Hand-over after the visit to a spraying contractor who works small orchards, terraces and vegetable plots. Tractors can't get in, and his people now walk the rows with knapsack sprayers. He wants a folding, battery-powered, four-rotor drone that sprays pesticide and liquid fertiliser.

**What it must do**
- Carry 5 L (5 kg) of liquid. Take-off mass is at most 16 kg.
- Fly 9 minutes on a charge at full take-off mass.
- Lift twice its take-off weight for short pulls against gusts.
- Spray at least 3 L/min, over a strip at least 3 m wide from 1 m above the crop.
- Hold straight lines by satellite position, and light the ground ahead at dusk.

**Handling**
- One person packs it without tools, propellers included, into 650 x 650 x 600 mm in a van.
- Ready to fly, it stays within 1.5 x 1.5 m.
- It is filled from a can without a funnel, so the opening is at least 55 mm.
- It survives a hard landing with a full tank: 400 N in all on its landing gear.
- It works outdoors in drizzle and its own spray, and is rinsed with a hose every evening.

**What it must fit**
He already owns the battery packs: 12 cells, 44.4 V, 8 Ah, 130 x 165 x 48 mm, 2.2 kg, 200 A at most, with a data lead. Packs are changed in the field many times a day.

**Business**
About 200 a year, at a middle price: cost counts, but a crash or a leak costs him more. We are a small machining and sheet-metal shop. We can pay for a few small moulds but no large injection mould, and a handful of people assemble everything by hand.

# The design

## What each rotor and skid must carry

At 16 kg each rotor holds up 16 × 9.81 / 4 = 39 N. Twice that, rounded up, is 80 N, the design load for everything from blade to centre frame. A 400 N landing puts 200 N on each of two skids.

The pack stores 44.4 × 8 = 355 Wh. Using 80% of it over nine minutes allows 1,900 W.

## Propellers as large as the field size allows

Hover power at a given thrust falls as the diameter grows.

| Propeller | Result | Verdict |
|---|---|---|
| 457 mm | 1,900 × 610/457 = 2,540 W, so under 7 minutes | too short |
| 610 mm | rotors 742 mm apart, tips 132 mm apart, 1,352 mm square | chosen |
| 686 mm | same tip gap gives 818 + 686 = 1,504 mm | too wide |

The rotors therefore sit on a 1,050 mm diagonal.

## Which way the arms fold

At 80 N the lift makes 80 × 0.257 = 20.6 N m at a hinge 268 mm from the centre.

| Fold | What happens |
|---|---|
| Up | The pod's end stands about 740 mm high, over the 600 mm limit. The latch carries the lift: 20.6 / 0.0495 = 416 N |
| Level | An upright pivot takes the lift as a couple over its own height, so its play tilts the rotor |
| Down | Lift presses the hinge faces together, and the latch holds only the arm's own weight, about three times over in a hard landing |

Down wins. The 6 mm pivot lies 24 mm under the tube's axis, and a sprung hook closes on top. Folded, the pod's end stays 79 mm off the floor. Disc springs press a bronze sleeve on the tongue for about 2.4 N m of friction against the arm's 2 N m, to keep the arm from dropping on a hand. The rear arms carry the lances as well, and wet faces rub less, so the springs' load has still to be settled on a wet rear arm.

The arms are carbon tube, 30 x 27 mm. At the outer root clamp the stress is 80 N × 409 mm / 912 mm³ = 36 MPa. Aluminium tube of the same size would add about 250 g over the four arms.

## Rotor and folding blades

A direct-drive outrunner needs no gearbox. At 150 rpm/V it gives 0.064 N m per phase ampere. Hover needs about 1.1 N m at 3,700 rpm, and 80 N needs about 2.4 N m at 5,400 rpm. The motor gives 1.5 N m steadily and 3 N m at its peak. Two 10 x 22 x 6 bearings carry the shaft.

Each blade turns on a hardened 8 mm pin pressed in the hub. At 6,200 rpm a blade pulls an estimated 1,730 N, which bends a pin to no more than about 205 MPa, even without the plate that ties both pins' tops. For transport, a soft holder on the arm closes over both blades.

## Liquid low, battery above it

The tank hangs between the legs with its load 15 mm ahead of centre. The pack lies on top, 20 mm behind centre. The centre of gravity then moves from an estimated 14 mm aft when empty to about 4 mm aft when full. With the pack on edge behind the tank, the empty craft's balance would move another 33 mm aft.

The pack has 18 mm of headroom. It lifts 8 mm off its pads and slides out to the rear after two straps are opened.

A 5 L/min, 4 bar diaphragm pump feeds two 110° nozzles under the rear rotors, so no boom is needed. The spouts are 708 mm apart, and their caps stay 185 mm above the ground.

## Keeping spray out and current in

Full draw is 4 × 40 A for the motors plus about 12 A for the rest: 172 A, against 200 A for pack and plug. 8 AWG leads run from the inlet to a heavy-copper distribution board between the centre plates, and 12 AWG leads go down the arms. They lie in waves, so the fold doesn't pull them. The nozzle hoses run outside the arms and bend at the folds.

Rubber bushes plug the tubes, foam tape seals the body, and the floor and the pods have drains. The compass stands on a mast, 105 mm above its arm's motor leads, and is keyed against turning; its error at full current is to be measured.

## Pieces at 200 aircraft a year

| Pieces | Material | Process and what it asks |
|---|---|---|
| Centre plates, 2 mm | 7075-T6 | laser-cut flat; clamps space them 44 mm apart |
| Battery tray, inlet bracket | 5052-H32 | laser-cut and bent, inside radius one thickness |
| Hinges, clamps, pods, hubs | 6061-T6 | milled; inside corners rounded for the cutter |
| Motor base, bell cap | 6061-T6 | turned, bearing seats and spigot to size |
| Flux ring | mild steel S235 | turned; it must carry magnetic flux |
| Blade pivots | 420 stainless | turned, hardened, ground |
| Legs, skids | 6061-T6 tube, 20 x 0.8 | sawn and cross-drilled |
| Blades, skid tees | PA6-GF30 | injection-moulded; 800 tees and 800 blades of each hand a year pay for small moulds |
| Blade holders | TPU | moulded, so that the hook flexes |
| Surround, lamp housing, lead clamp | PA12 | printed from powder; 200 a year don't pay for a mould |
| Canopy | ASA | vacuum-formed over one raised tool |
| Tank | HDPE | rotationally moulded, 2 mm wall; necks and bosses welded in |
| Necks, caps | HDPE | turned and threaded |

Motor stators and magnets, speed controllers, pump, flow meter, nozzles, flight electronics and carbon tubes are bought.

## Build and repair

The lower plate takes the root clamps, board and landing gear, then the surround with lamp and inlet. Each arm is built complete and slid into its clamps. A screw and three rivets fix the roll of its tubes, and with it the rotor's tilt. Upper plate, mast, canopy, tank, nozzles and propellers follow.

Holes in the upper plate let a key reach the inner clamps, so an arm comes out with that plate in place. A pod's cover opens from below for its speed controller.

## Against the brief

| Target | Verdict |
|---|---|
| 5 L | met: the tank's outline encloses about 6.8 L, and its wall takes about 0.5 L; level to be marked at the first fill |
| Take-off at most 16 kg | met: the craft is limited to 9.4 kg, and 9.4 + 5 = 14.4 kg. The pieces as sized use up all of that limit by estimate |
| 9 minutes | to be tested: 9.0 at 1,900 W, leaving 20% of the charge. At 16 kg the shafts alone take 4 × 1.1 N m × 387 rad/s = 1,700 W, so it may fall short there. Full mass is therefore limited to 14.4 kg: the shafts then take 1,700 × 0.9^1.5 = 1,450 W, which leaves 450 W for losses and pump |
| Twice the weight | to be tested: 2.4 of 3 N m. The shaft takes 2.4 × 565 rad/s = 1,360 W of the 40 A × 44.4 V = 1,780 W allowed, before losses and the pack's voltage drop |
| 3 L/min | to be tested: 2 × 1.8 = 3.6 if the pump holds 4 bar at that flow |
| 3 m strip from 1 m | to be tested: 0.708 + 2 × tan 55° = 3.56 m before downwash |
| Straight lines, light at dusk | to be tested |
| Folded 650 x 650 x 600 | met: about 560 x 560 x 524, blades stowed, no tools |
| Spread 1.5 m | met: 1.35 m |
| 55 mm opening | met: 65 mm. The lamp hangs about 70 mm above it, so pouring from a can is to be tested; if the lamp is in the way, it or the neck must move |
| 400 N landing | to be tested: 59 MPa in a leg at its socket, or 118 if one skid takes it all, against a yield of about 240; tees and sockets need a drop test |
| Drizzle, spray, rinsing | to be tested; the polyurethane hoses also need a soak in his chemicals |
| Owner's packs | met in size, with 2 mm of play a side; each pack needs the matching plug on its leads, which he has yet to be asked about. A change takes two straps and that plug, by hand; how many changes the plug lasts is to be asked of its maker |
| Middle price | not costed |

There are three weak spots. Four rotors leave no spare if one fails. The flight controller is set to stop the other three once the craft leans past 60°, and always to keep it low and inside a fence set clear of people. There is no wired stop button: disarming stops the motors, and pulling the battery plug isolates them. A hand reaches that plug between the rear rotors, and disarming relies on the flight controller. So a gate, 6 mm high, sits on the controller's throttle and receiver sockets. It reads the handset's stop switch straight from the receiver and cuts the four throttle leads. Each pack that is plugged in finds them cut until the switch is set to run; a lost radio link changes nothing. The switch stays at stop while packs are changed, and the hand waits until the blades stand still. The flight time has little in hand, so an ageing pack will fall short first: the capacity at which to retire one has to be worked out from the measured power.

## Falling craft and turning blades can still hurt someone

The fence's margin and the height limit are missed. They have to be worked out from the craft's speed, its drop to the lowest terrace, the time in which the rotors stop and the error in its position. The model that follows doesn't have them, and they hold up its release. So do two trials: the cut-off by tilting the craft with its blades off, and the stop switch with the craft tied down. The mass limit leaves nothing over the estimated 14.4 kg, so it needs a weighing, then a nine-minute flight at the weighed mass with the pump running.

design.py (build123d, millimetres) builds the pieces and their assembly, and ends with product, the parts list, where each made piece names the folder of its shop programs. Part 1 of 5:

FILE: design.py
"""Folding four-rotor crop sprayer: 5 L tank, 1,050 mm wheelbase. The nose points to -y."""
import functools
import math
from bisect import bisect

from build123d import *


UP = (Align.CENTER, Align.CENTER, Align.MIN)
DOWN = (Align.CENTER, Align.CENTER, Align.MAX)
M3_CLEAR, M4_CLEAR, M3_THREAD_L, TAPPING_PILOT, LEAD_IN = 3.4, 4.5, 7, 2.3, 0.5
TAP_DRILL = {3: 2.5, 4: 3.3, 5: 4.2}

# ---- arms: x runs outward from the centre, z from the tube's axis
WHEELBASE, ARM_Z = 1050, 410
ROTOR_R = WHEELBASE / 2
ARM_ANGLES = (315, 45, 135, 225)  # front right, rear right, rear left, front left
ARM_FRONT_SIDE = (-1, -1, 1, 1)  # which side of each arm faces forward
ARM_SPIN = (-1, 1, -1, 1)  # 1 anticlockwise from above
REAR_ARMS = (1, 2)
TUBE_D, TUBE_WALL = 30, 1.5
TUBE_START = 63
CLOCK_HOLE, RIVET_D, HINGE_RIVET_X, POD_RIVET_X = 3.1, 3, 31, -60  # a screw at the root and three rivets clock each arm, all from below
SUPPLY_LEAD_D, POWER_LEAD_D, PHASE_LEAD_D, SIGNAL_LEAD_D = 6.5, 4, 3.6, 2.5  # silicone wire of 8, 12 and 13 AWG, and a screened pair
BUSH_FLANGE_T, BUSH_FITTED, BUSH_FLOOR, BUSH_L, BUSH_WALL, BUSH_PRESS = 2.3, 2, 1.5, 6, 1.5, 0.4
ARM_LEADS = [(POWER_LEAD_D, 2.8, 0), (POWER_LEAD_D, -2.8, 0), (SIGNAL_LEAD_D, 0, -4.6)]  # plus, minus, throttle: diameter, across, up

# ---- centre frame
BODY_X, BODY_Y, FACET, BODY_CORNER = 105, 127, 126, 12
PLATE_T = 2
CLAMP_R = (72, 112)
CLAMP_T, CLAMP_H, CLAMP_RING, CLAMP_BAR, CLAMP_HOLE_Y = 8, 44, 36, 28, 10.5
CLAMP_EAR_Y, CLAMP_EAR_H, CLAMP_PINCH_Y, SLIT = 25, 11.5, 21.5, 1.5
DECK_Z = ARM_Z - CLAMP_H / 2
BELLY_Z = DECK_Z - PLATE_T
ROOF_Z = ARM_Z + CLAMP_H / 2
RIM_Z = ROOF_Z + PLATE_T
UPPER_HALF, UPPER_PAD, UPPER_SLOT, HATCH_HALF, HATCH_FACET, KEY_HOLE = 76, (119, 34), (28, 13), 54, 66, 4.5  # a pad's reach and width, and its slot
GROMMET_AT, GROMMET_HOLE, DRAIN_AT, DRAIN_D = (0, -108), 25, (40, 116), 3
BELLY_LEADS = [(6.5, 3.5, -2.5), (5, -4.5, -1.5), (5, 0, 5)]  # pump, flow meter, accessory plug: diameter, x and y in the grommet
SEAL_W, SEAL_T, SEAL_FITTED = 2, 1.5, 1
BRACKET, BRACKET_N, BRACKET_PITCH, BRACKET_HOLE_Z = (8, 16, 14), 29, 8, 10
SURROUND_WALL, SURROUND_DRAFT, LIP_INSET, LIP_H, LIP_T, LUG_W, LUG_H, LUG_T = 2, 0.6, 2, 3, 1.8, 8, 10.5, 6.3
CANOPY_SCREW_Y, CANOPY_SCREW_Z = 35, 6
COLLAR_D, COLLAR_H, COLLAR_STEP_D, COLLAR_STEP_H, COLLAR_HOLE, COLLAR_IN = 42, 4, 36, 3, 35, 4  # hole and spigot
CROWN_Z, CROWN_FALL, CANOPY_WALL, CANOPY_DRAFT, CANOPY_EDGE = 472, 27, 1.7, 3, 4
# from the middle outward: x, the drop below the crown beside the ridges, the drop at nose and tail
CANOPY_ACROSS = [(0, 0, 0), (24, 0.8, 1), (44, 4, 2.8), (52, 2.5, 4), (60, -1.5, 5.6), (68, 1, 7.7), (76, 10.5, 10.2), (84, 13.5, 12.7), (96, 14.5, 17), (112, 22, 23)]
RIDGE_FADE = [(-135, 0), (-100, 0), (-55, 1), (75, 1), (125, 0), (135, 0)]

# ---- boards and avionics
BOARD_X, BOARD_Y, BOARD_FACET, BOARD_T, BOARD_SPACER, LIMIT_N = 48, 60, 65, 1.6, 5, 13
BOARD_NOTCH_R, COPPER_FACET = 9, 55  # the board is cut back under each carbon tube, and its copper ends 8 mm short of it
BOARD_Z = DECK_Z + BOARD_SPACER
BOARD_TOP = BOARD_Z + BOARD_T
MOTOR_SOCKET_AT = [(40, -11), (40, 11), (-40, 11), (-40, -11)]
SMALL_SOCKET_AT = [(-16, -48), (0, -48), (16, -48)]  # pump, power module, accessory outlet
SUPPLY_PAD_AT, XT60_PINS, XT30_PINS = [(-11, 47), (11, 47)], (7.2, 4.5), (5, 1.8)  # plus, minus; pitch and hole
MAIN_PLUG, XT60, XT30 = (30, 14, 22), (15.6, 8.2, 14), (10.2, 5.2, 10)
PLUG_GRIP, SHROUD_T, PLUG_PRESS = 8, 0.8, 0.04
CONTROLLER, CONTROLLER_PAD = (53, 72, 15), 2
CONTROLLER_TOP = BOARD_TOP + CONTROLLER_PAD + CONTROLLER[2]
SIGNAL_PLUG, SIGNAL_GRIP, SIGNAL_ROW_X, SIGNAL_PITCH, SIGNAL_ROW = (8, 5, 10), 5, 9, 9, 7  # two rows of sockets face up, under the hatch
SIGNAL_PORTS = {"sensor": (-1, 3), "status": (-1, 2), "rear left": (-1, 1), "receiver": (-1, 0), "front left": (-1, -1), "pump": (-1, -2), "meter": (-1, -3),
                "battery": (1, 3), "antenna": (1, 2), "rear right": (1, 1), "front right": (1, -1), "module": (1, -3)}  # side and place in the row; two are spare, one of them under the stop gate
STOP_GATE, GATED = (28, 26, 6), ("receiver", "front right", "rear right", "rear left", "front left")  # it plugs on to these sockets and repeats them on its top
POWER_PLUG = (10.5, 5, 10)  # the power module's: it has two pins each for 5 V and ground, and fits no other socket
POWER_MODULE, POWER_MODULE_AT = (42, 26, 12), (0, -79)
RECEIVER, RECEIVER_AT = (22, 42, 12), (-84, 10)
STATUS_LIGHT, STATUS_LIGHT_Z = (22, 14, 6), 423
SUPPLY_PLUG_Z, SUPPLY_PLUG_PITCH, SUPPLY_POLE_X, INLET_W, INLET_PROUD, INLET_WINDOW = 404, 42, 7.5, 18, 4, (30.6, 14.6)
# a bracket takes the 60 N of plugging from the inlet to the lower plate: 25 MPa at its bend, and 0.2 mm of give
INLET_BRACKET_T, INLET_BRACKET_W, INLET_BRACKET_FOOT, INLET_BRACKET_LEG, INLET_BRACKET_BEND = 2, 54, 14, 24, 90 + SURROUND_DRAFT
CLINCH_D, CLINCH_H, CLINCH_HOLE, CLINCH_SHANK = 6.3, 1.5, 4.2, 0.9
POST_W, POST_H, POST_HOLE, POST_LEG, POST_LEG_PITCH, POST_LEG_HOLE = 10, 6.5, 4.3, 1.1, 4.435, 1.85  # eight soldered legs take the screw's torque
RING_LUG_D, RING_LUG_T, RING_LUG_L, RING_LUG_BARREL, RING_LUG_CRIMP, LUG_SPLAY = 10, 1, 17, 7.5, 10, 25
LUG_WASHER = (9, 4.3, 1, 1.15)  # DIN 6796 M4: outside, bore, thickness, height under 2 kN, which is 0.15 less than its free height
BOOT_BORE, BOOT_WALL, BOOT_H, BOOT_L, BOOT_LIFT, BOOT_GRIP = 13.8, 1.2, 14.5, 19, 0.5, 0.2
SENSOR, SENSOR_AT, SENSOR_TURN, SENSOR_WINDOW, SENSOR_WINDOW_Z = (24, 12, 28), (-13.5, 87.5), -30, 10, 16.5
LEAD_CLAMP_Y, LEAD_CLAMP_T, LEAD_CLAMP_BASE, LEAD_CLAMP_STEM, JAW_WALL, JAW_GRIP, JAW_MOUTH = 71, 7, 4, 5, 2, 0.3, 0.75  # a mouth is that part of its lead
SUPPLY_JAW_X, SIGNAL_JAW_PITCH, SIGNAL_JAW_Z = 20, 4.5, 34
AERIAL_AT, AERIAL_D, AERIAL_L, AERIAL_HOLE = (-86, -30), 10, 66, 6.5

# ---- satellite mast, on the rear right arm
MAST_R, MAST_D, MAST_H = 160, 9, 74
MAST_FOOT_D, MAST_FOOT_H, MAST_RING, MAST_SEAT = 14, 7, 35, 24
# each end of the mast stands in a socket, and a cross screw keys it there, so the compass keeps its heading
MAST_SOCKET, MAST_SPIGOT, MAST_PLAY, MAST_KEY_Z, MAST_KEY_HOLE, DISH_SPOT_D, DISH_SPOT_X = 7.5, 7, 0.05, 3.5, 3.2, 6.5, 6
MAST_KEYS_Z = (-MAST_KEY_Z, MAST_H - MAST_SOCKET + MAST_KEY_Z)
DISH_D, DISH_H, DISH_HUB_D, DISH_HUB_H, DISH_FLOOR, DISH_RIM, DISH_RECESS, PUCK_D, PUCK_H = 62, 14.5, 14, 8, 10, 5, 1.2, 64, 9
DISH_LEAD_R, DISH_LEAD_D, MAST_LEAD_D, PUCK_PLAY = 13, 9, 3, 0.2  # the hole passes the antenna's plug, and then takes the boss that keys the antenna
MAST_LEAD_AT, MAST_GROMMET_HOLE = (34, 9), 10  # across the facet, above the arm's axis

# ---- lamp: z looks forward out of its face
LAMP_AT, LAMP_TILT, LAMP_TIP, LAMP_FLAT, LAMP_H, LAMP_CORNER = (0, -168, 411), 10, 54, 41, 30, 9
LAMP_PITCH, LAMP_D, BEZEL_W, BEZEL_H, BEZEL_LIP, BEZEL_WALL, BEZEL_CHAMFER, LAMP_FACE_T = 66, 17, 4.5, 5, 1, 1.5, 0.7, 1.5
LAMP_BAND_W, LAMP_BAND_H = 48, 1.5
LAMP_LENS_T, LAMP_LENS_PLAY = 1, 0.2  # a lens lies flush in each hole of the face, on its reflector, and is cemented all round
LAMP_BOARD_Z, LAMP_BOARD_SCREW, LAMP_MOUNT_X, LAMP_MOUNT_Z, LAMP_LEAD_D = -14, 20, 20, 418, 6

# ---- folding hinge: x from its butt faces
HINGE_R, HINGE_L, HINGE_RING, HINGE_SEAT, HINGE_BORE = 268, 52, 34, 8, 26
HINGE_LUG_W, HINGE_FLAT, HINGE_RIB_H, HINGE_RIB_Y, HINGE_EAR_Y, HINGE_EAR_L = 16, 17.5, 10, 17.5, 24.5, 13
HINGE_PINCH_X, HINGE_PINCH_Y, HINGE_SLIT_L = 46.5, 20.5, 22
PIVOT_Z, PIVOT_D, PIVOT_LUG_R = -24, 6, 6
FORK_GAP, TONGUE_W, FORK_DEPTH, FOLD = 8.8, 7.8, 6.3, 90
HEEL_L, HEEL_ROOT = 12, 19  # folded, the tongue's heel lies on the fork's floor from 5 to 11 mm under the pivot
HEEL_Z = PIVOT_Z - HEEL_L + 1
# two nested disc springs press a sleeve on the tongue with 1,300 N: 2.4 N m of friction against the 2 N m of the outer arm's weight
PIVOT_SHOULDER, SLEEVE_BORE, SLEEVE_SEAT, SLEEVE_BODY_L, SLEEVE_FLANGE_T, THRUST_WASHER = 20, 6.05, 8, 5, 2, (12, 6.2, 0.5)
FOLD_DISC = (12.5, 6.2, 0.7, 1, 0.22)  # DIN 2093 A: outside, bore, thickness, free height, travel as fitted
TONGUE_SHOULDER, FORK_TOP, FORK_CORNER = 7, -15, 2.6
LATCH_X, LATCH_Z, PIN_D, LATCH_T, LATCH_SLOT, LATCH_LUG_TOP, LATCH_OPEN = 9, 25.5, 4, 8, 8.4, 31, 20
PIN_HOLE, HOOK_PLAY, HOOK_DEPTH, HOOK_UNDERCUT, TOE_PLAY = 3.97, 0.25, 4.5, 8, 0.15
SPRING_X, SPRING_D, SPRING_WIRE, SPRING_COILS, SPRING_FREE, SPRING_SEAT_D = 21.5, 5, 0.7, 11, 19, 5.5  # 5 to 13 N at the thumb pad
SPRING_FOOT, SPRING_TOP = 16.5, 32.5
HOLDER_W, HOLDER_T, HOLDER_GRIP, HOLDER_ARCH, HOLDER_SPAN, HOLDER_PLAY = 8, 4.5, 29.8, 68, 31, 0.1
HOLDER_POST_FOOT, HOLDER_POST_T, HOLDER_REST, HOLDER_TOOTH = (15, -2), 8.5, [(-12, 12), (-29.5, 41.5)], 7
HOLDER_HOOK, HOLDER_LIFT, HOLDER_TAB = (-33.5, 46.5), 15, (28.5, 15)  # the hook's tip, the lift that frees it, the thumb tab's radius and angle
HOLDER_PEG_R, HOLDER_PEG_D, HOLDER_PEG_L = 22.5, 5, 5
HOLDER_R = HINGE_R + HINGE_L + HOLDER_PLAY + HOLDER_W / 2
HOLDER_PEG_ANGLE = math.degrees(math.asin((HINGE_RIB_H + HOLDER_PEG_D) / 2 / HOLDER_PEG_R))
HOLDER_SWING = round(180 - 2 * HOLDER_PEG_ANGLE)
TIE_W, TIE_T, TIED_D, ARM_TIE_R = 3.6, 1.2, 7, (202, 422)

# ---- motor pod: x outward from the rotor's axis, z from the tube's axis
POD_D, POD_TOP, POD_BOTTOM, POD_WALL, POD_ROOF = 74, 8, -17.5, 1.5, 2.5
NOSE_X, NOSE_D, LENS_X, LENS_T, LENS_SLANT = 30, 40, 36, 10, 60
LENS_FOOT_X = LENS_X + LENS_T / math.tan(math.radians(LENS_SLANT))
NECK_X, NECK_W, SADDLE_END, SADDLE_D = -40, 47, -86, 34
SADDLE_EAR_T, SADDLE_SCREW_X, SADDLE_SCREW_Y, CAP_L, CAP_EAR_T, CAP_EAR_L = 5, (-81.5, -73.5), 20, 45, 3.5, 17
POD_LEAD_D, POD_LEAD_Z, NECK_WALL = 18, -3.7, 3.5  # the hole passes an XT60 plug
PHASE_SLOT, PHASE_Y, PHASE_PITCH = (6, 14), -25.3, 3.8
BULLET_D, BULLET_PIN, BULLET_L, BULLET_AT, BULLET_PITCH = 4.6, 3.5, 7, (-5, 17.7, -1.5), 5.2
COVER_T, COVER_BEVEL, COVER_SCREW_R, COVER_SCREW_ANGLES, COVER_BOSS_D, COVER_DRAIN_X = 3, 2, 31, (50, 130, 230, 310), 9, -31
COVER_RECESS, COVER_RIM, COVER_RIB, COVER_SEAT_D = 1.5, 4, 9, 34
ESC, ESC_GLAND, ESC_PAD_T = (52, 36, 12), (8, 14, 20), 1
ESC_FEET, ESC_FOOT_D, ESC_FOOT_H, ESC_THREAD_L = (12.5, 15), 5.5, 0.8, 6.5  # four screws draw the feet down on the cover's ribs, and squeeze the pad by a fifth
BELL_D, BELL_TOP, BELL_CAP_Z, BELL_SEAM, FLUX_RING_Z, FLUX_RING_BORE, FLUX_RING_PRESS = 70, 40, 32.5, 36, 9.5, 67.4, 0.07
YOKE_BORE, SKIRT_BORE, MAGNET_GAP = 66.6, 68.4, 1.7  # the ring is thickest behind the magnets, where it carries their flux
BASE_SEAT_D, BASE_TUBE_D, BASE_SCREW_CIRCLE = 38, 26, 32
STATOR_D, STATOR_H, STATOR_Z, STATOR_SLOTS, POLES, AIR_GAP = 62, 18, 14, 24, 28, 0.4
BEARING_BORE, BEARING_D, BEARING_W, BEARING_INNER, BEARING_PRESS = 10, 22, 6, 13.8, 0.01  # 6900 in an M7 seat
BEARING_SLIDE, WAVE_WASHER, WAVE_HIGH = 0.02, (21.6, 17.8, 0.3), 1.2  # the upper bearing floats in a G7 seat, on a wave washer of 30 N
BEARING_Z = (POD_TOP - POD_ROOF, STATOR_Z + STATOR_H - BEARING_W)
SPACER_L = BEARING_Z[1] - BEARING_Z[0] - BEARING_W
SHAFT_END, SHAFT_HEAD_D, SHAFT_HEAD_H, SHAFT_THREAD_L, SPACER_D, SPACER_WALL, PRESS = BEARING_Z[0] + 0.5, 14, 2, 8, 13, 1.4, 0.03
RETAINER_D, RETAINER_T = 13, 3.5  # thick enough to span the bearing's bore
BELL_RECESS_R, BELL_RECESS_Z, BELL_BOSS_D, BELL_BAR = 31.5, 38, 20, (37, 13.5)

# ---- propeller, 610 x 203
PROP_D, PIVOT_Y, HUB_W, HUB_H, HUB_FOOT_D, HUB_FOOT_T, HUB_SCREW_CIRCLE, HUB_SCREW_ANGLES = 610, 22, 18, 13, 39, 3, 31, (13, 167, 193, 347)
HUB_PLATE_T, HUB_PLATE_WAIST, HUB_PLATE_HOLE, HUB_WASHER_D, HUB_WASHER_T = 3, 12, 8, 18, 1
BLADE_L, BLADE_BOSS_D, BLADE_BOSS_T, BLADE_STOW = PROP_D / 2 - PIVOT_Y, 26, 7, 2
BLADE_BUSH_D, BLADE_BUSH_L, BLADE_BUSH_PRESS = 10, 6, 0.04
BLADE_GROOVE = (7.5, 9.5, 2)  # under each washer, to keep the eye's walls even: radii and depth
# each blade turns on a hardened pin that is pressed through the hub from below, and the hub plate ties the tops of both pins.
# Even without the plate, the blade's pull bends a pin to 75 MPa in hover and 205 MPa at 6,200 rpm (1,730 N)
BLADE_PIN_D, BLADE_PIN_PLAY, BLADE_PIN_HEAD_D, BLADE_PIN_HEAD_H, BLADE_PIN_THREAD_L, HUB_SINK_D, HUB_SINK = 8, 0.03, 11, 1.5, 10, 11.5, 1.7
# a screw is tightened on the pin's end; under its flange two disc springs in series press the blade between its washers with 150 N, for 0.2 N m of friction
BLADE_DISC, BLADE_SCREW_FLANGE = (16, 8.2, 0.4, 0.9, 0.35), (11.8, 0.8)  # DIN 2093 C and ISO 7380-2
BLADE_DISCS_H = 2 * (BLADE_DISC[3] - BLADE_DISC[4])
BLADE_PIN_TOP = HUB_H + 2 * HUB_WASHER_T + BLADE_BOSS_T + HUB_PLATE_T + BLADE_DISCS_H
BLADE_Z = BELL_TOP + HUB_H + HUB_WASHER_T + BLADE_BOSS_T / 2
# from the pivot outward: x, leading edge y, trailing edge y, their heights, thickness
BLADE_ROWS = [(0, 12, -12, 0, 0, 4.8), (14, 10.5, -13, 0.3, -0.6, 4.8), (28, 10, -29, 3.6, -7.2, 4.5), (48, 12, -39, 6, -13.2, 3.8),
              (72, 14, -37, 6.2, -12, 3.3), (110, 16, -31, 4.6, -7.4, 2.9), (153, 17, -23, 2.8, -4.6, 2.5), (205, 16, -13, 0.8, -3.3, 2.1),
              (250, 14, -8, -0.5, -3.1, 1.7), (272, 11.5, -5, -1.2, -3, 1.5), (BLADE_L, 6, 0.5, -2, -2.6, 1.3)]
BLADE_STATIONS = [0, 7, 14, 21, 28, 38, 48, 60, 72, 85, 98, 112, 126, 140, 155, 170, 185, 200, 215, 230, 245, 258, 268, 275, 280, BLADE_L]
BLADE_CAMBER, BLADE_EDGE = 0.04, 0.8  # the thinnest edge that the mould fills
BLADE_SWING = (242, 210)  # from stowed until the leading edge, or the trailing edge, meets the hub

# ---- landing gear
SKID_X, SKID_L, SLEEVE_D, SLEEVE_WALL, SLEEVE_L = 248, 504, 36, 8.3, 174
SKID_Z = SLEEVE_D / 2
LEG_D, LEG_WALL, LEG_Y, LEG_SPLAY, LEG_FIT = 20, 0.8, 62, 21.5, 0.1
LEG_SPAN = (BELLY_Z - SKID_Z) / math.cos(math.radians(LEG_SPLAY))
LEG_TOP_X = SKID_X - (BELLY_Z - SKID_Z) * math.tan(math.radians(LEG_SPLAY))
SOCKET_W, SOCKET_BOSS_D, SOCKET_FLOOR, SOCKET_SHOULDER, SOCKET_END, SOCKET_BOLT = 28, 24, 12, 13, 38, 28
SOCKET_FLANGE_X, SOCKET_FLANGE_T, SOCKET_HOLES_X, SOCKET_HOLE_Y, SOCKET_RELIEF = -33, 6, (-29, -6), 10, (7, 2.5)
SOCKET_HOLLOW_D, SOCKET_HOLLOW_L = 18, 7.5  # the hollow over the leg's end is blind, so rain and rinse water stay out of the leg
TEE_D, TEE_RUN, TEE_BRANCH, TEE_FLOOR, TEE_BOLT, TEE_PAD, TEE_WAY_D = 25, 34, 44, 12.5, 30, 12.6, 16
LEG_L = LEG_SPAN - SOCKET_FLOOR - TEE_FLOOR
TAB_DROP, TAB_T, TAB_W, TAB_HOLE_X, TAB_END, TAB_RING = 94, 11, 8, 29, 35, 24
TAB_EAR_Y, TAB_PINCH_Y = -19, -15.5
BRACE_D, BRACE_WALL, BRACE_BOSS, BRACE_SEAT = 8, 1, 21, 12
LEG_TIES = [(1, 142, 0), (1, 268, 180), (2, 120, -90), (2, 222, 180)]  # leg, drop, the side on which it holds a lead or hose

# ---- tank
TANK_WALL, TANK_BLEND, WING_BLEND, TANK_TOP, TANK_BOTTOM, TANK_REAR, TANK_SLOPE, TANK_SLOPE_AT = 2, 6, 2, 316, 176, 135, 10, (-50, 180)
BOSS_D, BOSS_L, BOSS_FLANGE_D, BOSS_FLANGE_T, BOSS_FLOOR, BOSS_MELT = 10, 9.5, 14, 2, 2, 0.08
INSERT_D, INSERT_L = 5, 8  # the hole that the insert's maker asks for; its knurl is larger, and is drawn as melted in
WING_Y = LEG_Y - TAB_W / 2 - BOSS_FLANGE_T
FILLER_AT, FILLER_TILT, FILLER_HOLE, FILLER_BORE, FILLER_THREAD, FILLER_PITCH = (0, -151, 300), 15, 70, 65, 76, 3
FILLER_FLANGE_D, FILLER_NECK_H, FILLER_CAP_D, FILLER_CAP_H, FILLER_CAP_TOP = 82, 27, 85, 25, 3
OUTLET_Y, OUTLET_HOLE, OUTLET_BORE, OUTLET_THREAD, OUTLET_PITCH = -95, 28, 24, 36, 2
OUTLET_FLANGE_D, OUTLET_NECK_H, OUTLET_CAP_D, OUTLET_CAP_H, OUTLET_CAP_TOP = 44, 18, 44, 23, 8
NECK_FLANGE_T, GASKET_T, GASKET_W, GASKET_FITTED, THREAD_RELIEF, STRAINER_PRESS, GASKET_PRESS = 3, 2, 7, 1.7, 1, 0.09, 0.6
# the breather lies flush in the filler cap. Its duckbill lets air in and no liquid out; its umbrella covers two relief holes, and lifts at 200 mm of head
BREATHER_D, BREATHER_STEM_D, BREATHER_BORE, BREATHER_BILL_L, BREATHER_SEAT_D, BREATHER_SEAT_H, VENT_D, VENT_PITCH = 12, 5, 3, 9, 13, 1, 1.5, 8.5
FILLER_CAP_Z = FILLER_NECK_H + GASKET_FITTED + FILLER_CAP_TOP - FILLER_CAP_H
OUTLET_CAP_Z = OUTLET_NECK_H + GASKET_FITTED + OUTLET_CAP_TOP - OUTLET_CAP_H
G14_D, G14_PITCH = 13.16, 1.337  # G1/4 pipe thread


def on_slope(y):
    return y, TANK_SLOPE_AT[1] + (y - TANK_SLOPE_AT[0]) * math.tan(math.radians(TANK_SLOPE))


def on_filler_face(y):
    return y, FILLER_AT[2] + (y - FILLER_AT[1]) * math.tan(math.radians(FILLER_TILT))


# each lump of the tank: edge radius, half its front view (x, z), its side view (y, z), half its plan (x, y)
TANK_LUMPS = {
    "body": (8, [(84, TANK_TOP), (101, 303), (101, 240), (56, 180)],
             [(-58, TANK_TOP), (-92, 293), (-92, 180), TANK_SLOPE_AT, on_slope(TANK_REAR), (TANK_REAR, TANK_TOP)],
             [(86, -92), (101, -62), (101, 90), (80, TANK_REAR)]),
    "nose": (8, [(84, 310), (84, 240), (50, TANK_BOTTOM)],
             [(-40, 304), (-85, 304), (-195, 251), (-128, TANK_BOTTOM), (-60, TANK_BOTTOM), (-40, 192)],
             [(66, -195), (84, -105), (84, -40)]),
    "wings": (5, [(98, 312), (123, 299), (123, 281), (117, 242), (63, 186)],
              [(-WING_Y, 312), (-WING_Y, 186), (WING_Y, 206), (WING_Y, 312)], [(123, -WING_Y), (123, WING_Y)]),
    "neck": (5, [(48, 320), (48, 230)],
             [on_filler_face(-104), on_filler_face(-197), (-207, 271), (-170, 235), (-76, 235), (-76, 297)], [(42, -207), (48, -165), (48, -76)]),
}

# ---- battery, pump and plumbing
# the pack has 18 mm of room above it: it is lifted clear of the pads and the rear lip, and the straps cross it ahead of and behind the rear legs
BATTERY, BATTERY_Y, BATTERY_LIFT, STRAP_W, STRAP_T, STRAP_Y = (130, 165, 48), 20, 8, 20, 1.2, 62
TRAY_T, TRAY_PLAY, TRAY_BEND, TRAY_WALL_W, TRAY_WALL_L, TRAY_LIP_L, GRIP_PAD, GRIP_PAD_X = 1.2, 2, 70, 48, 11, 7, (12, 140, 1), 56
TRAY_Z, TRAY_HOLE, TRAY_EAR, TRAY_WINDOW, TRAY_WINDOW_PITCH = TANK_TOP + BOSS_FLANGE_T, (74, 38), 14, (98, 69), 81
TRAY_HALF_X, TRAY_HALF_Y = (size / 2 + TRAY_PLAY for size in BATTERY[:2])  # where the bends start
# two guides, the stop and the rear lip, all flared: place, heading, straight length
TRAY_WALLS = [((TRAY_HALF_X, 0), 0, TRAY_WALL_L), ((-TRAY_HALF_X, 0), 180, TRAY_WALL_L), ((0, -TRAY_HALF_Y), -90, TRAY_WALL_L), ((0, TRAY_HALF_Y), 90, TRAY_LIP_L)]
PUMP_Y, PUMP_PLATE, PUMP_WINDOW, PUMP_PLATE_HOLES, PUMP_FEET, PUMP_FOOT_T, PUMP_AXIS = 82, (73, 65, 4), (44, 53), (30, 26), (28, 13), 4, 28
PUMP_HEAD, PUMP_HEAD_Y, PUMP_CAN_D, PUMP_CAN_END, PUMP_BELL_L, PUMP_PORT_X = (46, 34, 46), -34, 42, 24, 22, 38
HOSE_D, HOSE_BORE, BRANCH_D, PORT_DEPTH, COLLET_GRIP = 8, 5, 6, {8: 18.5, 6: 17}, 0.3
METER_AT, METER_D, METER_H, METER_PORT = (-63, -36, 132.5), 36, 26, 30
METER_LUG_R, METER_LUG_D, METER_LUG_H = 21.5, 7, 14
SPLITTER_AT, SPLITTER_ARM = (103, 0, 104), 23

# ---- nozzle lances and the accessory plug
MOUNT_FLANGE_D, MOUNT_FLANGE_T, MOUNT_COLLAR_D, MOUNT_COLLAR_H, MOUNT_D, MOUNT_L, MOUNT_PORT_Z = 32, 5, 27, 12, 19, 54, 47
MOUNT_BORE, MOUNT_BORE_END, MOUNT_HOLLOW, MOUNT_PORT_D, MOUNT_PORT_THREAD_L, MOUNT_SCREW_Y, MOUNT_SCALLOP_D = 4, 43, (16, 40), 10, 6, 13, 6.5
ROD_D, ROD_L = 14, 59
ROD_BORE, ROD_THREAD, ROD_THREAD_L, ROD_TAPPED, ROD_RELIEF = 9, 10, 12, 14, (0.8, 2)  # M10 x 1, with its relief's depth and width
O_RING, O_RING_SEAT = (8, 1.5), 10.8  # the ring lies in the thread's relief, squeezed 20%
NOZZLE_L, NOZZLE_OFFSET, NOZZLE_CAP_D, NOZZLE_CAP_H, NOZZLE_NUT = 75, 17, 22, 16, (16, 8.4)  # the lock nut's flats and height
NOZZLE_AIM = 1  # the body's stud turns in its O-ring by a pitch either way, until its spout lies straight inboard; then the nut locks it
SPOUT_D, SPOUT_LUG_D, SPOUT_LUG_R, SPOUT_LUG_Z, NOZZLE_SKIRT, NOZZLE_DETENT, NOZZLE_GASKET_T, NOZZLE_GASKET_FITTED = 15, 4, 9.3, 5, 10, 0.3, 3, 2.5
ACCESSORY_AT, ACCESSORY_TILT, ACCESSORY = (199, LEG_Y, 201), 27, (15.6, 8.2, 24)


# ---------------------------------------------------------------- helpers
def polar(radius, degrees):
    return radius * math.cos(math.radians(degrees)), radius * math.sin(math.radians(degrees))


def on_arm(angle, along, across):
    """A point of the plan, given along and across an arm."""
    return tuple(a + b for a, b in zip(polar(along, angle), polar(across, angle + 90)))


def corners(x, y):
    return [(x, -y), (x, y), (-x, y), (-x, -y)]


def both_sides(half):
    return [*half, *[(-u, v) for u, v in half[::-1]]]


def between(rows, x):
    """The row at x, on a smooth curve through the given rows that never overshoots them."""
    rates = [[(v - u) / (b[0] - a[0]) for u, v in zip(a, b)] for a, b in zip(rows, rows[1:])]
    slopes = [rates[0], *([2 * p * q / (p + q) if p * q > 0 else 0 for p, q in zip(a, b)] for a, b in zip(rates, rates[1:])), rates[-1]]
    k = min(max(bisect([row[0] for row in rows], x) - 1, 0), len(rows) - 2)
    h = rows[k + 1][0] - rows[k][0]
    t = (x - rows[k][0]) / h
    return [(1 + 2 * t) * (1 - t) ** 2 * a + t * (1 - t) ** 2 * h * p + t * t * (3 - 2 * t) * b + t * t * (t - 1) * h * q
            for a, b, p, q in zip(rows[k], rows[k + 1], slopes[k], slopes[k + 1])]


def polygon(points, plane=Plane.XY):
    """A face through (u, v) or (u, v, corner radius), drawn anticlockwise whichever way it is given."""
    if sum(a[0] * b[1] - b[0] * a[1] for a, b in zip(points, [*points[1:], points[0]])) < 0:
        points = points[::-1]
    with BuildSketch(plane) as face:
        Polygon(*[p[:2] for p in points], align=None)
        for u, v, radius in (p for p in points if len(p) > 2):
            fillet(face.vertices().sort_by_distance((u, v, 0))[0], radius)
    return face.sketch


def on_circle(vertices, diameter, centre=(0, 0)):
    """The corners of a sketch where something meets that circle."""
    return [v for v in vertices if abs(math.hypot(v.X - centre[0], v.Y - centre[1]) - diameter / 2) < 1e-3]


def tapped(size, depth):
    """The room of a blind tapped hole from z = 0 down: the thread, three pitches of drilled hole and the drill's point."""
    core = TAP_DRILL[size] / 2
    drilled = depth + 3 * (size - 2 * core)
    with BuildPart() as hole:
        revolve(polygon([(0, 0), (size / 2, 0), (size / 2, -depth), (core, -depth), (core, -drilled), (0, -drilled - 0.6 * core)], Plane.XZ), Axis.Z)
    return hole.part


def bent_flange(thick, angle, straight):
    """The section of a flange that is bent up from a sheet's edge at x = 0, with an inside radius of one thickness."""
    setback = thick * math.tan(math.radians(angle / 2))
    (run, rise), (back, up) = polar(straight + 2 * setback, angle), polar(thick, angle + 90)
    return polygon([(-1, 0), (2 * setback, 0, 2 * thick), (2 * setback + run, rise), (2 * setback + run + back, rise + up), (setback, thick, thick), (-1, thick)], Plane.XZ)


def facing(point, normal):
    return Plane(origin=point, z_dir=normal).location


def way(place, direction):
    """A direction given in a placed frame, in the product's frame."""
    return tuple(round(v, 6) for v in (place * Pos(direction)).position - place.position)


def spot(place, *point):
    return tuple(round(v, 4) for v in (place * Pos(*point)).position)


# ---------------------------------------------------------------- places
SIDES = [(1, -1), (1, 1), (-1, 1), (-1, -1)]
ARM = [Location((0, 0, ARM_Z), (0, 0, angle)) for angle in ARM_ANGLES]
HINGE = [arm * Pos(HINGE_R, 0, 0) for arm in ARM]
POD = [arm * Pos(ROTOR_R, 0, 0) for arm in ARM]
HOLDER = [arm * Plane((HOLDER_R, 0, 0), (0, side, 0), (side, 0, 0)).location for arm, side in zip(ARM, ARM_FRONT_SIDE)]  # x toward the nose, y up
CLAMP = [arm * Pos(r, 0, 0) for arm in ARM for r in CLAMP_R]
CLAMP_HOLES = [on_arm(angle, r, side * CLAMP_HOLE_Y) for angle in ARM_ANGLES for r in CLAMP_R for side in (-1, 1)]
BOARD_HOLES = corners(*on_arm(45, TUBE_START - BUSH_FITTED - 1.5, LIMIT_N))
CLOCK_HOLES = [polar(CLAMP_R[0], angle) for angle in ARM_ANGLES]
BRACKET_R = FACET - SURROUND_WALL - BRACKET[0] / 2
BRACKET_HOLES = corners(*on_arm(45, BRACKET_R, BRACKET_N - BRACKET_PITCH / 2))
BRACKET_PLACE = [Location((*at, DECK_Z), (0, 0, angle if sx * sy > 0 else angle + 180))
                 for at, angle, (sx, sy) in zip(corners(*on_arm(45, BRACKET_R, BRACKET_N)), ARM_ANGLES, SIDES)]
WALL_LEAN = math.tan(math.radians(SURROUND_DRAFT))  # the surround has the body's plan at the height of the arms
FACET_SCREW = [facing((*at, DECK_Z + BRACKET_HOLE_Z), (sx, sy, 0))
               for at, (sx, sy) in zip(corners(*on_arm(45, FACET + (CLAMP_H / 2 - BRACKET_HOLE_Z) * WALL_LEAN, BRACKET_N + BRACKET_PITCH / 2)), SIDES)]
CANOPY_LEAN = math.tan(math.radians(CANOPY_DRAFT))
CANOPY_SCREW = [facing((*at, CANOPY_SCREW_Z), (sx, 0, CANOPY_LEAN))
                for at, (sx, _) in zip(corners(BODY_X - CANOPY_SCREW_Z * CANOPY_LEAN, CANOPY_SCREW_Y), SIDES)]
PINCH_HOLES = [on_arm(angle, CLAMP_R[0], CLAMP_PINCH_Y) for angle in ARM_ANGLES]
MAST_CLAMP = ARM[1] * Pos(MAST_R, 0, 0)
MAST = MAST_CLAMP * Pos(0, 0, MAST_SEAT)
DISH_LEAD_AT = polar(DISH_LEAD_R, 90 - ARM_ANGLES[1])  # straight behind the mast, so the compass looks straight ahead
LAMP = Location(LAMP_AT, (90 + LAMP_TILT, 0, 0))
NOSE_WALL = Location((0, -BODY_Y + (LAMP_MOUNT_Z - ARM_Z) * WALL_LEAN, LAMP_MOUNT_Z), (90 - SURROUND_DRAFT, 0, 0))
SUPPLY, STATUS = (Location((0, BODY_Y - (z - ARM_Z) * WALL_LEAN, z), (SURROUND_DRAFT - 90, 0, 0)) for z in (SUPPLY_PLUG_Z, STATUS_LIGHT_Z))
MAST_GROMMET = ARM[1] * facing((FACET - MAST_LEAD_AT[1] * WALL_LEAN - SURROUND_WALL, *MAST_LEAD_AT), (1, 0, WALL_LEAN))
LAMP_SCREW = [NOSE_WALL * Pos(side * LAMP_MOUNT_X, 0, 0) for side in (-1, 1)]
INLET_SCREW = [SUPPLY * Pos(side * SUPPLY_PLUG_PITCH / 2, 0, 0) for side in (-1, 1)]
INLET_BRACKET_SETBACK = 2 * INLET_BRACKET_T * math.tan(math.radians(INLET_BRACKET_BEND / 2))
INLET_BRACKET = Location((0, BODY_Y - SURROUND_WALL + CLAMP_H / 2 * WALL_LEAN - INLET_BRACKET_SETBACK, DECK_Z), (0, 0, 90))  # x runs aft from the start of its bend
INLET_FOOT_HOLES = [(-INLET_BRACKET_FOOT / 2, side * SUPPLY_PLUG_PITCH / 2) for side in (-1, 1)]
POST_LEGS = [(across * POST_LEG_PITCH, along * POST_LEG_PITCH) for across in (-1, 0, 1) for along in (-1, 0, 1) if across or along]
SIGNAL_AT = {name: (side * SIGNAL_ROW_X, place * SIGNAL_PITCH) for name, (side, place) in SIGNAL_PORTS.items()}
SIGNAL_TOP = {name: CONTROLLER_TOP + (STOP_GATE[2] if name in GATED else 0) for name in SIGNAL_PORTS}
# the lead clamp's jaws: the lead's diameter, x, height above the lower plate
SUPPLY_JAWS = [(SUPPLY_LEAD_D, side * SUPPLY_JAW_X, SENSOR_WINDOW_Z) for side in (-1, 1)]
SIGNAL_JAWS = {name: (MAST_LEAD_D if name == "antenna" else SIGNAL_LEAD_D, (n - 1.5) * SIGNAL_JAW_PITCH, SIGNAL_JAW_Z) for n, name in enumerate(("sensor", "status", "battery", "antenna"))}
LEAD_CLAMP_HOLES = [(x, LEAD_CLAMP_Y) for _, x, _ in SUPPLY_JAWS]
# the surround's round holes: diameter, places
SURROUND_HOLES = [(COLLAR_HOLE, [arm * facing((FACET, 0, 0), (1, 0, 0)) for arm in ARM]), (M3_CLEAR, [*FACET_SCREW, *LAMP_SCREW, *INLET_SCREW]),
                  (LAMP_LEAD_D, [NOSE_WALL, STATUS]), (MAST_GROMMET_HOLE, [MAST_GROMMET]), (TAPPING_PILOT, [Pos(0, 0, RIM_Z) * screw for screw in CANOPY_SCREW])]
SOCKET = [Location((sx * LEG_TOP_X, sy * LEG_Y, BELLY_Z), (0, 0, 90 - 90 * sx)) for sx, sy in SIDES]
LEG_TILT = Rot(0, -LEG_SPLAY, 0)
LEG = [socket * LEG_TILT for socket in SOCKET]  # z up the leg from the belly, x outward
SOCKET_HOLES = [(x, side * SOCKET_HOLE_Y) for x in SOCKET_HOLES_X for side in (-1, 1)]
CLAMP_SCREW_OVER_SOCKET = on_arm(45, CLAMP_R[1], -CLAMP_HOLE_Y)
SOCKET_RELIEFS = [(CLAMP_SCREW_OVER_SOCKET[0] - LEG_TOP_X, side * (CLAMP_SCREW_OVER_SOCKET[1] - LEG_Y)) for side in (-1, 1)]
LOWER_PLATE_HOLES = [*CLAMP_HOLES, *CLOCK_HOLES, *BOARD_HOLES, *BRACKET_HOLES, *LEAD_CLAMP_HOLES, *[spot(INLET_BRACKET, *at)[:2] for at in INLET_FOOT_HOLES],
                     *[spot(socket, *at)[:2] for socket in SOCKET for at in SOCKET_HOLES]]
SKID = [Location((sx * SKID_X, 0, SKID_Z), (0, -sx * LEG_SPLAY, 0)) * Rot(90, 0, 0) for sx in (1, -1)]
TAB = [leg * Pos(0, 0, -TAB_DROP) * Rot(0 if sx * sy < 0 else 180, 0, 0) for leg, (sx, sy) in zip(LEG, SIDES)]
TAB_BOSS = [facing(spot(tab, -TAB_HOLE_X, TAB_W / 2 + BOSS_FLANGE_T, 0), (0, sy, 0)) for tab, (_, sy) in zip(TAB, SIDES)]
FILLER = Location(FILLER_AT, (FILLER_TILT, 0, 0))
OUTLET = Location((0, OUTLET_Y, TANK_BOTTOM), (0, 180, 0))
TRAY_BOSS = [Pos(x, BATTERY_Y + y, TANK_TOP) for x, y in corners(*TRAY_HOLE)]
SLOPE = Location((0, *on_slope(PUMP_Y)), (TANK_SLOPE, 0, 0)) * Rot(0, 180, 0)  # z points down from the tank's underside
PUMP_BOSS = [SLOPE * Pos(*at) for at in corners(*PUMP_PLATE_HOLES)]
PUMP = SLOPE * Pos(0, 0, BOSS_FLANGE_T + PUMP_PLATE[2])
BOSSES = [*TAB_BOSS, *TRAY_BOSS, *PUMP_BOSS]
OUTLET_ELBOW = OUTLET * Pos(0, 0, OUTLET_CAP_Z + OUTLET_CAP_H)
COVER_HOLES = [polar(COVER_SCREW_R, angle) for angle in COVER_SCREW_ANGLES]
BASE_HOLES = [polar(BASE_SCREW_CIRCLE / 2, 45 + 90 * k) for k in range(4)]
HUB_HOLES = [polar(HUB_SCREW_CIRCLE / 2, angle) for angle in HUB_SCREW_ANGLES]
BULLET = [facing((BULLET_AT[0], BULLET_AT[1] + n * BULLET_PITCH, BULLET_AT[2]), (1, 0, 0)) for n in (-1, 0, 1)]
METER_LUGS = [polar(METER_LUG_R, 45 + 90 * k) for k in range(4)]
SADDLE_HOLES = [(x, side * SADDLE_SCREW_Y) for x in SADDLE_SCREW_X for side in (-1, 1)]
BLADE = [[pod * Pos(0, side * PIVOT_Y, BLADE_Z) * Rot(0, 0, 180 + side * BLADE_STOW) for side in (1, -1)] for pod in POD]
MOUNT = [POD[k] * Pos(0, 0, POD_BOTTOM - COVER_T) for k in REAR_ARMS]
MOUNT_FLAT = MOUNT_D / 2 - 1.5
NOZZLE_ELBOW = [Plane(spot(mount, -MOUNT_FLAT, 0, -MOUNT_PORT_Z), way(mount, (0, -ARM_FRONT_SIDE[k], 1.5)), way(mount, (-1, 0, 0))).location
                for mount, k in zip(MOUNT, REAR_ARMS)]
NOZZLE = [Location(spot(mount, 0, 0, -MOUNT_L - ROD_L), (0, 0, 90 + 90 * SIDES[k][0])) for mount, k in zip(MOUNT, REAR_ARMS)]  # x inboard, across the line of flight
SPOUT = [nozzle * Pos(NOZZLE_OFFSET, 0, -NOZZLE_L) for nozzle in NOZZLE]


# ---------------------------------------------------------------- centre frame
def octagon(half_x, half_y, facet, corner):
    with BuildSketch() as outline:
        Rectangle(2 * half_x, 2 * half_y)
        Rectangle(2 * facet, 2 * facet, rotation=45, mode=Mode.INTERSECT)
        fillet(outline.vertices(), corner)
    return outline.sketch


def body_plan(inset=0):
    return octagon(BODY_X - inset, BODY_Y - inset, FACET - inset, BODY_CORNER - inset)


def make_lower_plate():
    with BuildPart() as plate:
        with BuildSketch():
            add(body_plan())
            with Locations(*LOWER_PLATE_HOLES):
                Circle(M3_CLEAR / 2, mode=Mode.SUBTRACT)
            with Locations(GROMMET_AT):
                Circle(GROMMET_HOLE / 2, mode=Mode.SUBTRACT)
            with Locations(AERIAL_AT):
                Circle(AERIAL_HOLE / 2, mode=Mode.SUBTRACT)
            with Locations(*corners(*DRAIN_AT)):
                Circle(DRAIN_D / 2, mode=Mode.SUBTRACT)
        extrude(amount=PLATE_T)
    return plate.part


def make_upper_plate():
    """A square ring with a pad over each arm's clamps."""
    with BuildPart() as plate:
        with BuildSketch() as plan:
            Rectangle(2 * UPPER_HALF, 2 * UPPER_HALF)
            for angle in (45, 135):
                Rectangle(2 * UPPER_PAD[0], UPPER_PAD[1], rotation=angle)
            fillet(plan.vertices(), 5)
            add(octagon(HATCH_HALF, HATCH_HALF, HATCH_FACET, 10), mode=Mode.SUBTRACT)
            with Locations(*CLAMP_HOLES):
                Circle(M3_CLEAR / 2, mode=Mode.SUBTRACT)
            with PolarLocations(sum(CLAMP_R) / 2, len(ARM), 45):
                SlotOverall(*UPPER_SLOT, mode=Mode.SUBTRACT)
            with Locations(*PINCH_HOLES):  # a key reaches the inner clamps, so an arm comes out with the plate on
                Circle(KEY_HOLE / 2, mode=Mode.SUBTRACT)
        extrude(amount=PLATE_T)
    return plate.part


def pinch(length):
    """What a clamp's ear loses to its screw, which lies along z: the slit, the clearance above it, the thread below."""
    with BuildPart() as room:
        Box(length, CLAMP_EAR_Y, SLIT)
        Cylinder(M3_CLEAR / 2, CLAMP_EAR_H, align=UP)
        Cylinder(3 / 2, CLAMP_EAR_H, align=DOWN)
    return room.part


def clamp_section():
    with BuildSketch() as section:
        Circle(CLAMP_RING / 2)
        RectangleRounded(CLAMP_BAR, CLAMP_H, 1)
        with Locations((CLAMP_EAR_Y / 2, 0)):
            RectangleRounded(CLAMP_EAR_Y, CLAMP_EAR_H, 1)
        fillet([v for v in on_circle(section.vertices(), CLAMP_RING) if abs(v.Y) > 1], 2.6)
        Circle(TUBE_D / 2, mode=Mode.SUBTRACT)
    return section.sketch


def make_root_clamp():
    with BuildPart() as clamp:
        extrude(Plane.YZ * clamp_section(), CLAMP_T / 2, both=True)
        chamfer(clamp.edges().filter_by(GeomType.CIRCLE).filter_by(lambda e: abs(e.radius - TUBE_D / 2) < 0.01).sort_by(Axis.X)[-1], LEAD_IN)
        with Locations(*[facing((0, y, side * CLAMP_H / 2), (0, 0, side)) for y in (-CLAMP_HOLE_Y, CLAMP_HOLE_Y) for side in (-1, 1)]):
            add(tapped(3, M3_THREAD_L), mode=Mode.SUBTRACT)
        with Locations((0, CLAMP_PINCH_Y, 0)):
            add(pinch(CLAMP_T), mode=Mode.SUBTRACT)
        Cylinder(3 / 2, CLAMP_H / 2, align=DOWN, mode=Mode.SUBTRACT)  # for the screw that clocks the tube
    return clamp.part


def make_shell_bracket():
    with BuildPart() as bracket:
        Box(*BRACKET, align=UP)
        with Locations((0, -BRACKET_PITCH / 2, 0)):
            Cylinder(3 / 2, BRACKET[2], align=UP, mode=Mode.SUBTRACT)
        with Locations((0, BRACKET_PITCH / 2, BRACKET_HOLE_Z)):
            Cylinder(3 / 2, BRACKET[0], rotation=(0, 90, 0), mode=Mode.SUBTRACT)
    return bracket.part

def make_surround():
    """Drawn at its height in the aircraft; it stands on a seal."""
    edge = BODY_X - LIP_INSET
    with BuildPart() as lug:
        extrude(polygon([(edge + 0.5, -8), (edge + 0.5, -1), (edge, -1), (edge, 0), (edge - LUG_H * CANOPY_LEAN, LUG_H), (edge - LUG_T, LUG_H), (edge - LUG_T, -PLATE_T)], Plane.XZ),
                LUG_W / 2, both=True)
    with BuildPart() as shell:
        extrude(Plane.XY.offset(DECK_Z) * body_plan(-CLAMP_H / 2 * WALL_LEAN), RIM_Z - DECK_Z, taper=SURROUND_DRAFT)
        extrude(Plane.XY.offset(RIM_Z) * body_plan(LIP_INSET), LIP_H, taper=CANOPY_DRAFT)
        extrude(Plane.XY.offset(DECK_Z) * body_plan(SURROUND_WALL - CLAMP_H / 2 * WALL_LEAN), CLAMP_H, taper=SURROUND_DRAFT, mode=Mode.SUBTRACT)
        extrude(Plane.XY.offset(ROOF_Z) * body_plan(LIP_INSET + LIP_T), LIP_H + PLATE_T, mode=Mode.SUBTRACT)
        split(bisect_by=Plane.XY.offset(DECK_Z + SEAL_FITTED))
        with Locations(*[Location((0, sy * CANOPY_SCREW_Y, RIM_Z), (0, 0, 90 - 90 * sx)) for sx, sy in SIDES]):
            add(lug.part)
        with Locations(SUPPLY.position):
            Box(INLET_WINDOW[0], 8, INLET_WINDOW[1], mode=Mode.SUBTRACT)
        for diameter, places in SURROUND_HOLES:
            with Locations(*places):
                Cylinder(diameter / 2, 2 * (LUG_T + 3), mode=Mode.SUBTRACT)
    return shell.part


def make_body_seal():
    with BuildPart() as seal:
        with BuildSketch():
            add(body_plan())
            add(body_plan(SEAL_W), mode=Mode.SUBTRACT)
        extrude(amount=SEAL_T)
    return seal.part


def canopy_height(x, y):
    _, ridged, plain = between(CANOPY_ACROSS, abs(x))
    return CROWN_Z - RIM_Z - CROWN_FALL * (y / BODY_Y) ** 2 - plain - (ridged - plain) * between(RIDGE_FADE, y)[1]


@functools.cache
def canopy_body(inset=0):
    """The canopy as a solid on its rim; with an inset, the room inside it."""
    reach, sections = CANOPY_ACROSS[-1][0], []
    for y in range(RIDGE_FADE[0][0], RIDGE_FADE[-1][0] + 1, 15):
        top = []
        for x in range(-reach, reach + 1, 4):
            lean = math.hypot(1, canopy_height(x + 0.5, y) - canopy_height(x - 0.5, y), canopy_height(x, y + 0.5) - canopy_height(x, y - 0.5))
            top.append(Vector(x, y, canopy_height(x, y) - inset * lean))
        foot = [Vector(reach, y, -30), Vector(-reach, y, -30)]
        sections.append(Wire([Edge.make_spline(top, parameters=list(range(len(top)))), *(Edge.make_line(a, b) for a, b in zip([top[-1], *foot], [*foot, top[0]]))]))
    with BuildPart() as body:
        extrude(body_plan(inset), 50, taper=CANOPY_DRAFT)
        add(Solid.make_loft(sections), mode=Mode.INTERSECT)
        fillet(max(body.faces(), key=lambda face: face.center().Z).edges(), CANOPY_EDGE - inset)
    return body.part


def make_canopy():
    with BuildPart() as canopy:
        add(canopy_body())
        add(canopy_body(CANOPY_WALL), mode=Mode.SUBTRACT)
        split(bisect_by=Plane.XY.offset(SEAL_FITTED))
        with Locations(*CANOPY_SCREW):
            Cylinder(M3_CLEAR / 2, 8, mode=Mode.SUBTRACT)
    return canopy.part


def make_root_collar():
    grip, seat, step = (TUBE_D - 0.7) / 2, (COLLAR_HOLE + 0.2) / 2, COLLAR_H + COLLAR_STEP_H
    with BuildPart() as collar:
        revolve(polygon([(grip, -COLLAR_IN), (seat - 0.8, -COLLAR_IN), (seat, -COLLAR_IN + 1.5), (seat, 0), (COLLAR_D / 2, 0), (COLLAR_D / 2, COLLAR_H, 1.5),
                         (COLLAR_STEP_D / 2, COLLAR_H), (COLLAR_STEP_D / 2, step, 1), (grip, step, 0.8)], Plane.XZ), Axis.Z)
    return collar.part


def make_distribution_board():
    with BuildPart() as board:
        with BuildSketch():
            add(octagon(BOARD_X, BOARD_Y, BOARD_FACET, 3))
            with PolarLocations(BOARD_FACET, len(ARM), 45):
                Circle(BOARD_NOTCH_R, mode=Mode.SUBTRACT)
            with Locations(*BOARD_HOLES):
                Circle(3.2 / 2, mode=Mode.SUBTRACT)
            with Locations(*MOTOR_SOCKET_AT), GridLocations(0, XT60_PINS[0], 1, 2):
                Circle(XT60_PINS[1] / 2, mode=Mode.SUBTRACT)
            with Locations(*SMALL_SOCKET_AT), GridLocations(XT30_PINS[0], 0, 2, 1):
                Circle(XT30_PINS[1] / 2, mode=Mode.SUBTRACT)
            with Locations(*SUPPLY_PAD_AT):
                Circle(POST_HOLE / 2, mode=Mode.SUBTRACT)
                with Locations(*POST_LEGS):
                    Circle(POST_LEG_HOLE / 2, mode=Mode.SUBTRACT)
        extrude(amount=BOARD_T)
    return board.part


def make_inlet_bracket():
    """Its web lies behind the surround's rear wall, under the inlet's nuts."""
    with BuildPart() as bracket:
        Box(INLET_BRACKET_FOOT, INLET_BRACKET_W, INLET_BRACKET_T, align=(Align.MAX, Align.CENTER, Align.MIN))
        extrude(bent_flange(INLET_BRACKET_T, INLET_BRACKET_BEND, INLET_BRACKET_LEG), INLET_BRACKET_W / 2, both=True)
        ends = [*bracket.edges().group_by(Axis.X)[0], *bracket.faces().sort_by(Axis.Z)[-1].edges()]
        fillet([edge for edge in ends if edge.length < 2 * INLET_BRACKET_T], 3)
        with Locations(*INLET_FOOT_HOLES):
            Hole(CLINCH_HOLE / 2)
        with BuildSketch(Plane(INLET_BRACKET.inverse() * SUPPLY)):
            RectangleRounded(*INLET_WINDOW, 0.5)
            with GridLocations(SUPPLY_PLUG_PITCH, 0, 2, 1):
                Circle(M3_CLEAR / 2)
        extrude(amount=-SURROUND_WALL - 2 * INLET_BRACKET_T, mode=Mode.SUBTRACT)
    return bracket.part


def make_lead_clamp():
    """The supply leads snap into its two low jaws, which take their weight and pull off the lugs; its comb holds four signal leads high above the terminals."""
    jaws = [*SUPPLY_JAWS, *SIGNAL_JAWS.values()]
    with BuildPart() as clamp:
        with BuildSketch(Plane.XZ):
            Rectangle(2 * SUPPLY_JAW_X, LEAD_CLAMP_BASE, align=(Align.CENTER, Align.MIN))
            Rectangle(LEAD_CLAMP_STEM, SIGNAL_JAW_Z, align=(Align.CENTER, Align.MIN))
            with GridLocations(2 * SUPPLY_JAW_X, 0, 2, 1):
                Rectangle(LEAD_CLAMP_T, SENSOR_WINDOW_Z, align=(Align.CENTER, Align.MIN))
            with Locations((0, SIGNAL_JAW_Z - 1)):
                RectangleRounded(len(SIGNAL_JAWS) * SIGNAL_JAW_PITCH + JAW_WALL, 3 * JAW_WALL, 1)
            for d, x, z in SUPPLY_JAWS:
                with Locations((x, z)):
                    Circle(d / 2 + JAW_WALL)
            for d, x, z in jaws:
                with Locations((x, z)):
                    Circle((d - JAW_GRIP) / 2, mode=Mode.SUBTRACT)
                add(polygon([(x + u, z + v) for u, v in both_sides([(JAW_MOUTH * d / 2, 0), (JAW_MOUTH * d / 2, d / 2), (d / 2 + 0.5, d + 1)])]), mode=Mode.SUBTRACT)
        extrude(amount=LEAD_CLAMP_T / 2, both=True)
        with GridLocations(2 * SUPPLY_JAW_X, 0, 2, 1):
            Cylinder(TAPPING_PILOT / 2, 9, align=UP, mode=Mode.SUBTRACT)
    return clamp.part


def mast_clamp_section():
    with BuildSketch() as section:
        Circle(MAST_RING / 2)
        with Locations((0, MAST_SEAT / 2)):
            Rectangle(MAST_FOOT_D, MAST_SEAT)
        with Locations((CLAMP_EAR_Y / 2, 0)):
            RectangleRounded(CLAMP_EAR_Y, CLAMP_EAR_H, 1)
        fillet([v for v in on_circle(section.vertices(), MAST_RING) if abs(v.Y) > 1], 3.2)
        Circle(TUBE_D / 2, mode=Mode.SUBTRACT)
    return section.sketch


def make_mast_clamp():
    with BuildPart() as clamp:
        extrude(Plane.YZ * mast_clamp_section(), MAST_FOOT_D / 2, both=True)
        with Locations((0, 0, MAST_SEAT)):
            Cylinder(MAST_D / 2, MAST_SOCKET, align=DOWN, mode=Mode.SUBTRACT)
            Cone(MAST_D / 2 - LEAD_IN, MAST_D / 2 + LEAD_IN, 2 * LEAD_IN, align=DOWN, mode=Mode.SUBTRACT)
        with Locations(facing((0, 0, MAST_SEAT - MAST_KEY_Z), (1, 0, 0))):
            Cylinder(MAST_KEY_HOLE / 2, MAST_FOOT_D, align=UP, mode=Mode.SUBTRACT)
        with Locations((0, CLAMP_PINCH_Y, 0)):
            add(pinch(MAST_FOOT_D), mode=Mode.SUBTRACT)
    return clamp.part


def make_mast():
    rod = (MAST_D - MAST_PLAY) / 2
    with BuildPart() as mast:
        revolve(polygon([(0, -MAST_SPIGOT), (rod - LEAD_IN, -MAST_SPIGOT), (rod, LEAD_IN - MAST_SPIGOT), (rod, 0), (MAST_FOOT_D / 2, 0), (MAST_FOOT_D / 2, MAST_FOOT_H - 2),
                         (rod, MAST_FOOT_H + 0.5), (rod, MAST_H - LEAD_IN), (rod - LEAD_IN, MAST_H), (0, MAST_H)], Plane.XZ), Axis.Z)
        with Locations(*[(0, 0, z) for z in MAST_KEYS_Z]):
            Cylinder(3 / 2, MAST_FOOT_D, rotation=(0, 90, 0), mode=Mode.SUBTRACT)
    return mast.part


def make_antenna_dish():
    bore, hub, rim = MAST_D / 2, DISH_HUB_D / 2, DISH_D / 2
    with BuildPart() as dish:
        revolve(polygon([(bore + 0.3, 0), (hub, 0), (hub, DISH_HUB_H), (rim, DISH_H - 2), (rim, DISH_H), (rim - DISH_RIM, DISH_H), (rim - DISH_RIM, DISH_H - DISH_RECESS),
                         (hub, DISH_FLOOR), (0, DISH_FLOOR), (0, MAST_SOCKET), (bore, MAST_SOCKET), (bore, 0.3)], Plane.XZ), Axis.Z)
        with Locations(DISH_LEAD_AT):
            Hole(DISH_LEAD_D / 2)
        with Locations(facing((DISH_SPOT_X, 0, MAST_KEY_Z), (1, 0, 0))):
            Cylinder(DISH_SPOT_D / 2, hub, align=UP, mode=Mode.SUBTRACT)
            Cylinder(MAST_KEY_HOLE / 2, DISH_SPOT_X, align=DOWN, mode=Mode.SUBTRACT)
    return dish.part


# ---------------------------------------------------------------- lamp
def lamp_outline(inset=0):
    with BuildSketch() as outline:
        Polygon(*both_sides([(LAMP_FLAT, -LAMP_H / 2), (LAMP_TIP, 0), (LAMP_FLAT, LAMP_H / 2)]), align=None)
        if inset:
            offset(amount=-inset, kind=Kind.INTERSECTION)
        fillet(outline.vertices(), LAMP_CORNER - inset)
    return outline.sketch
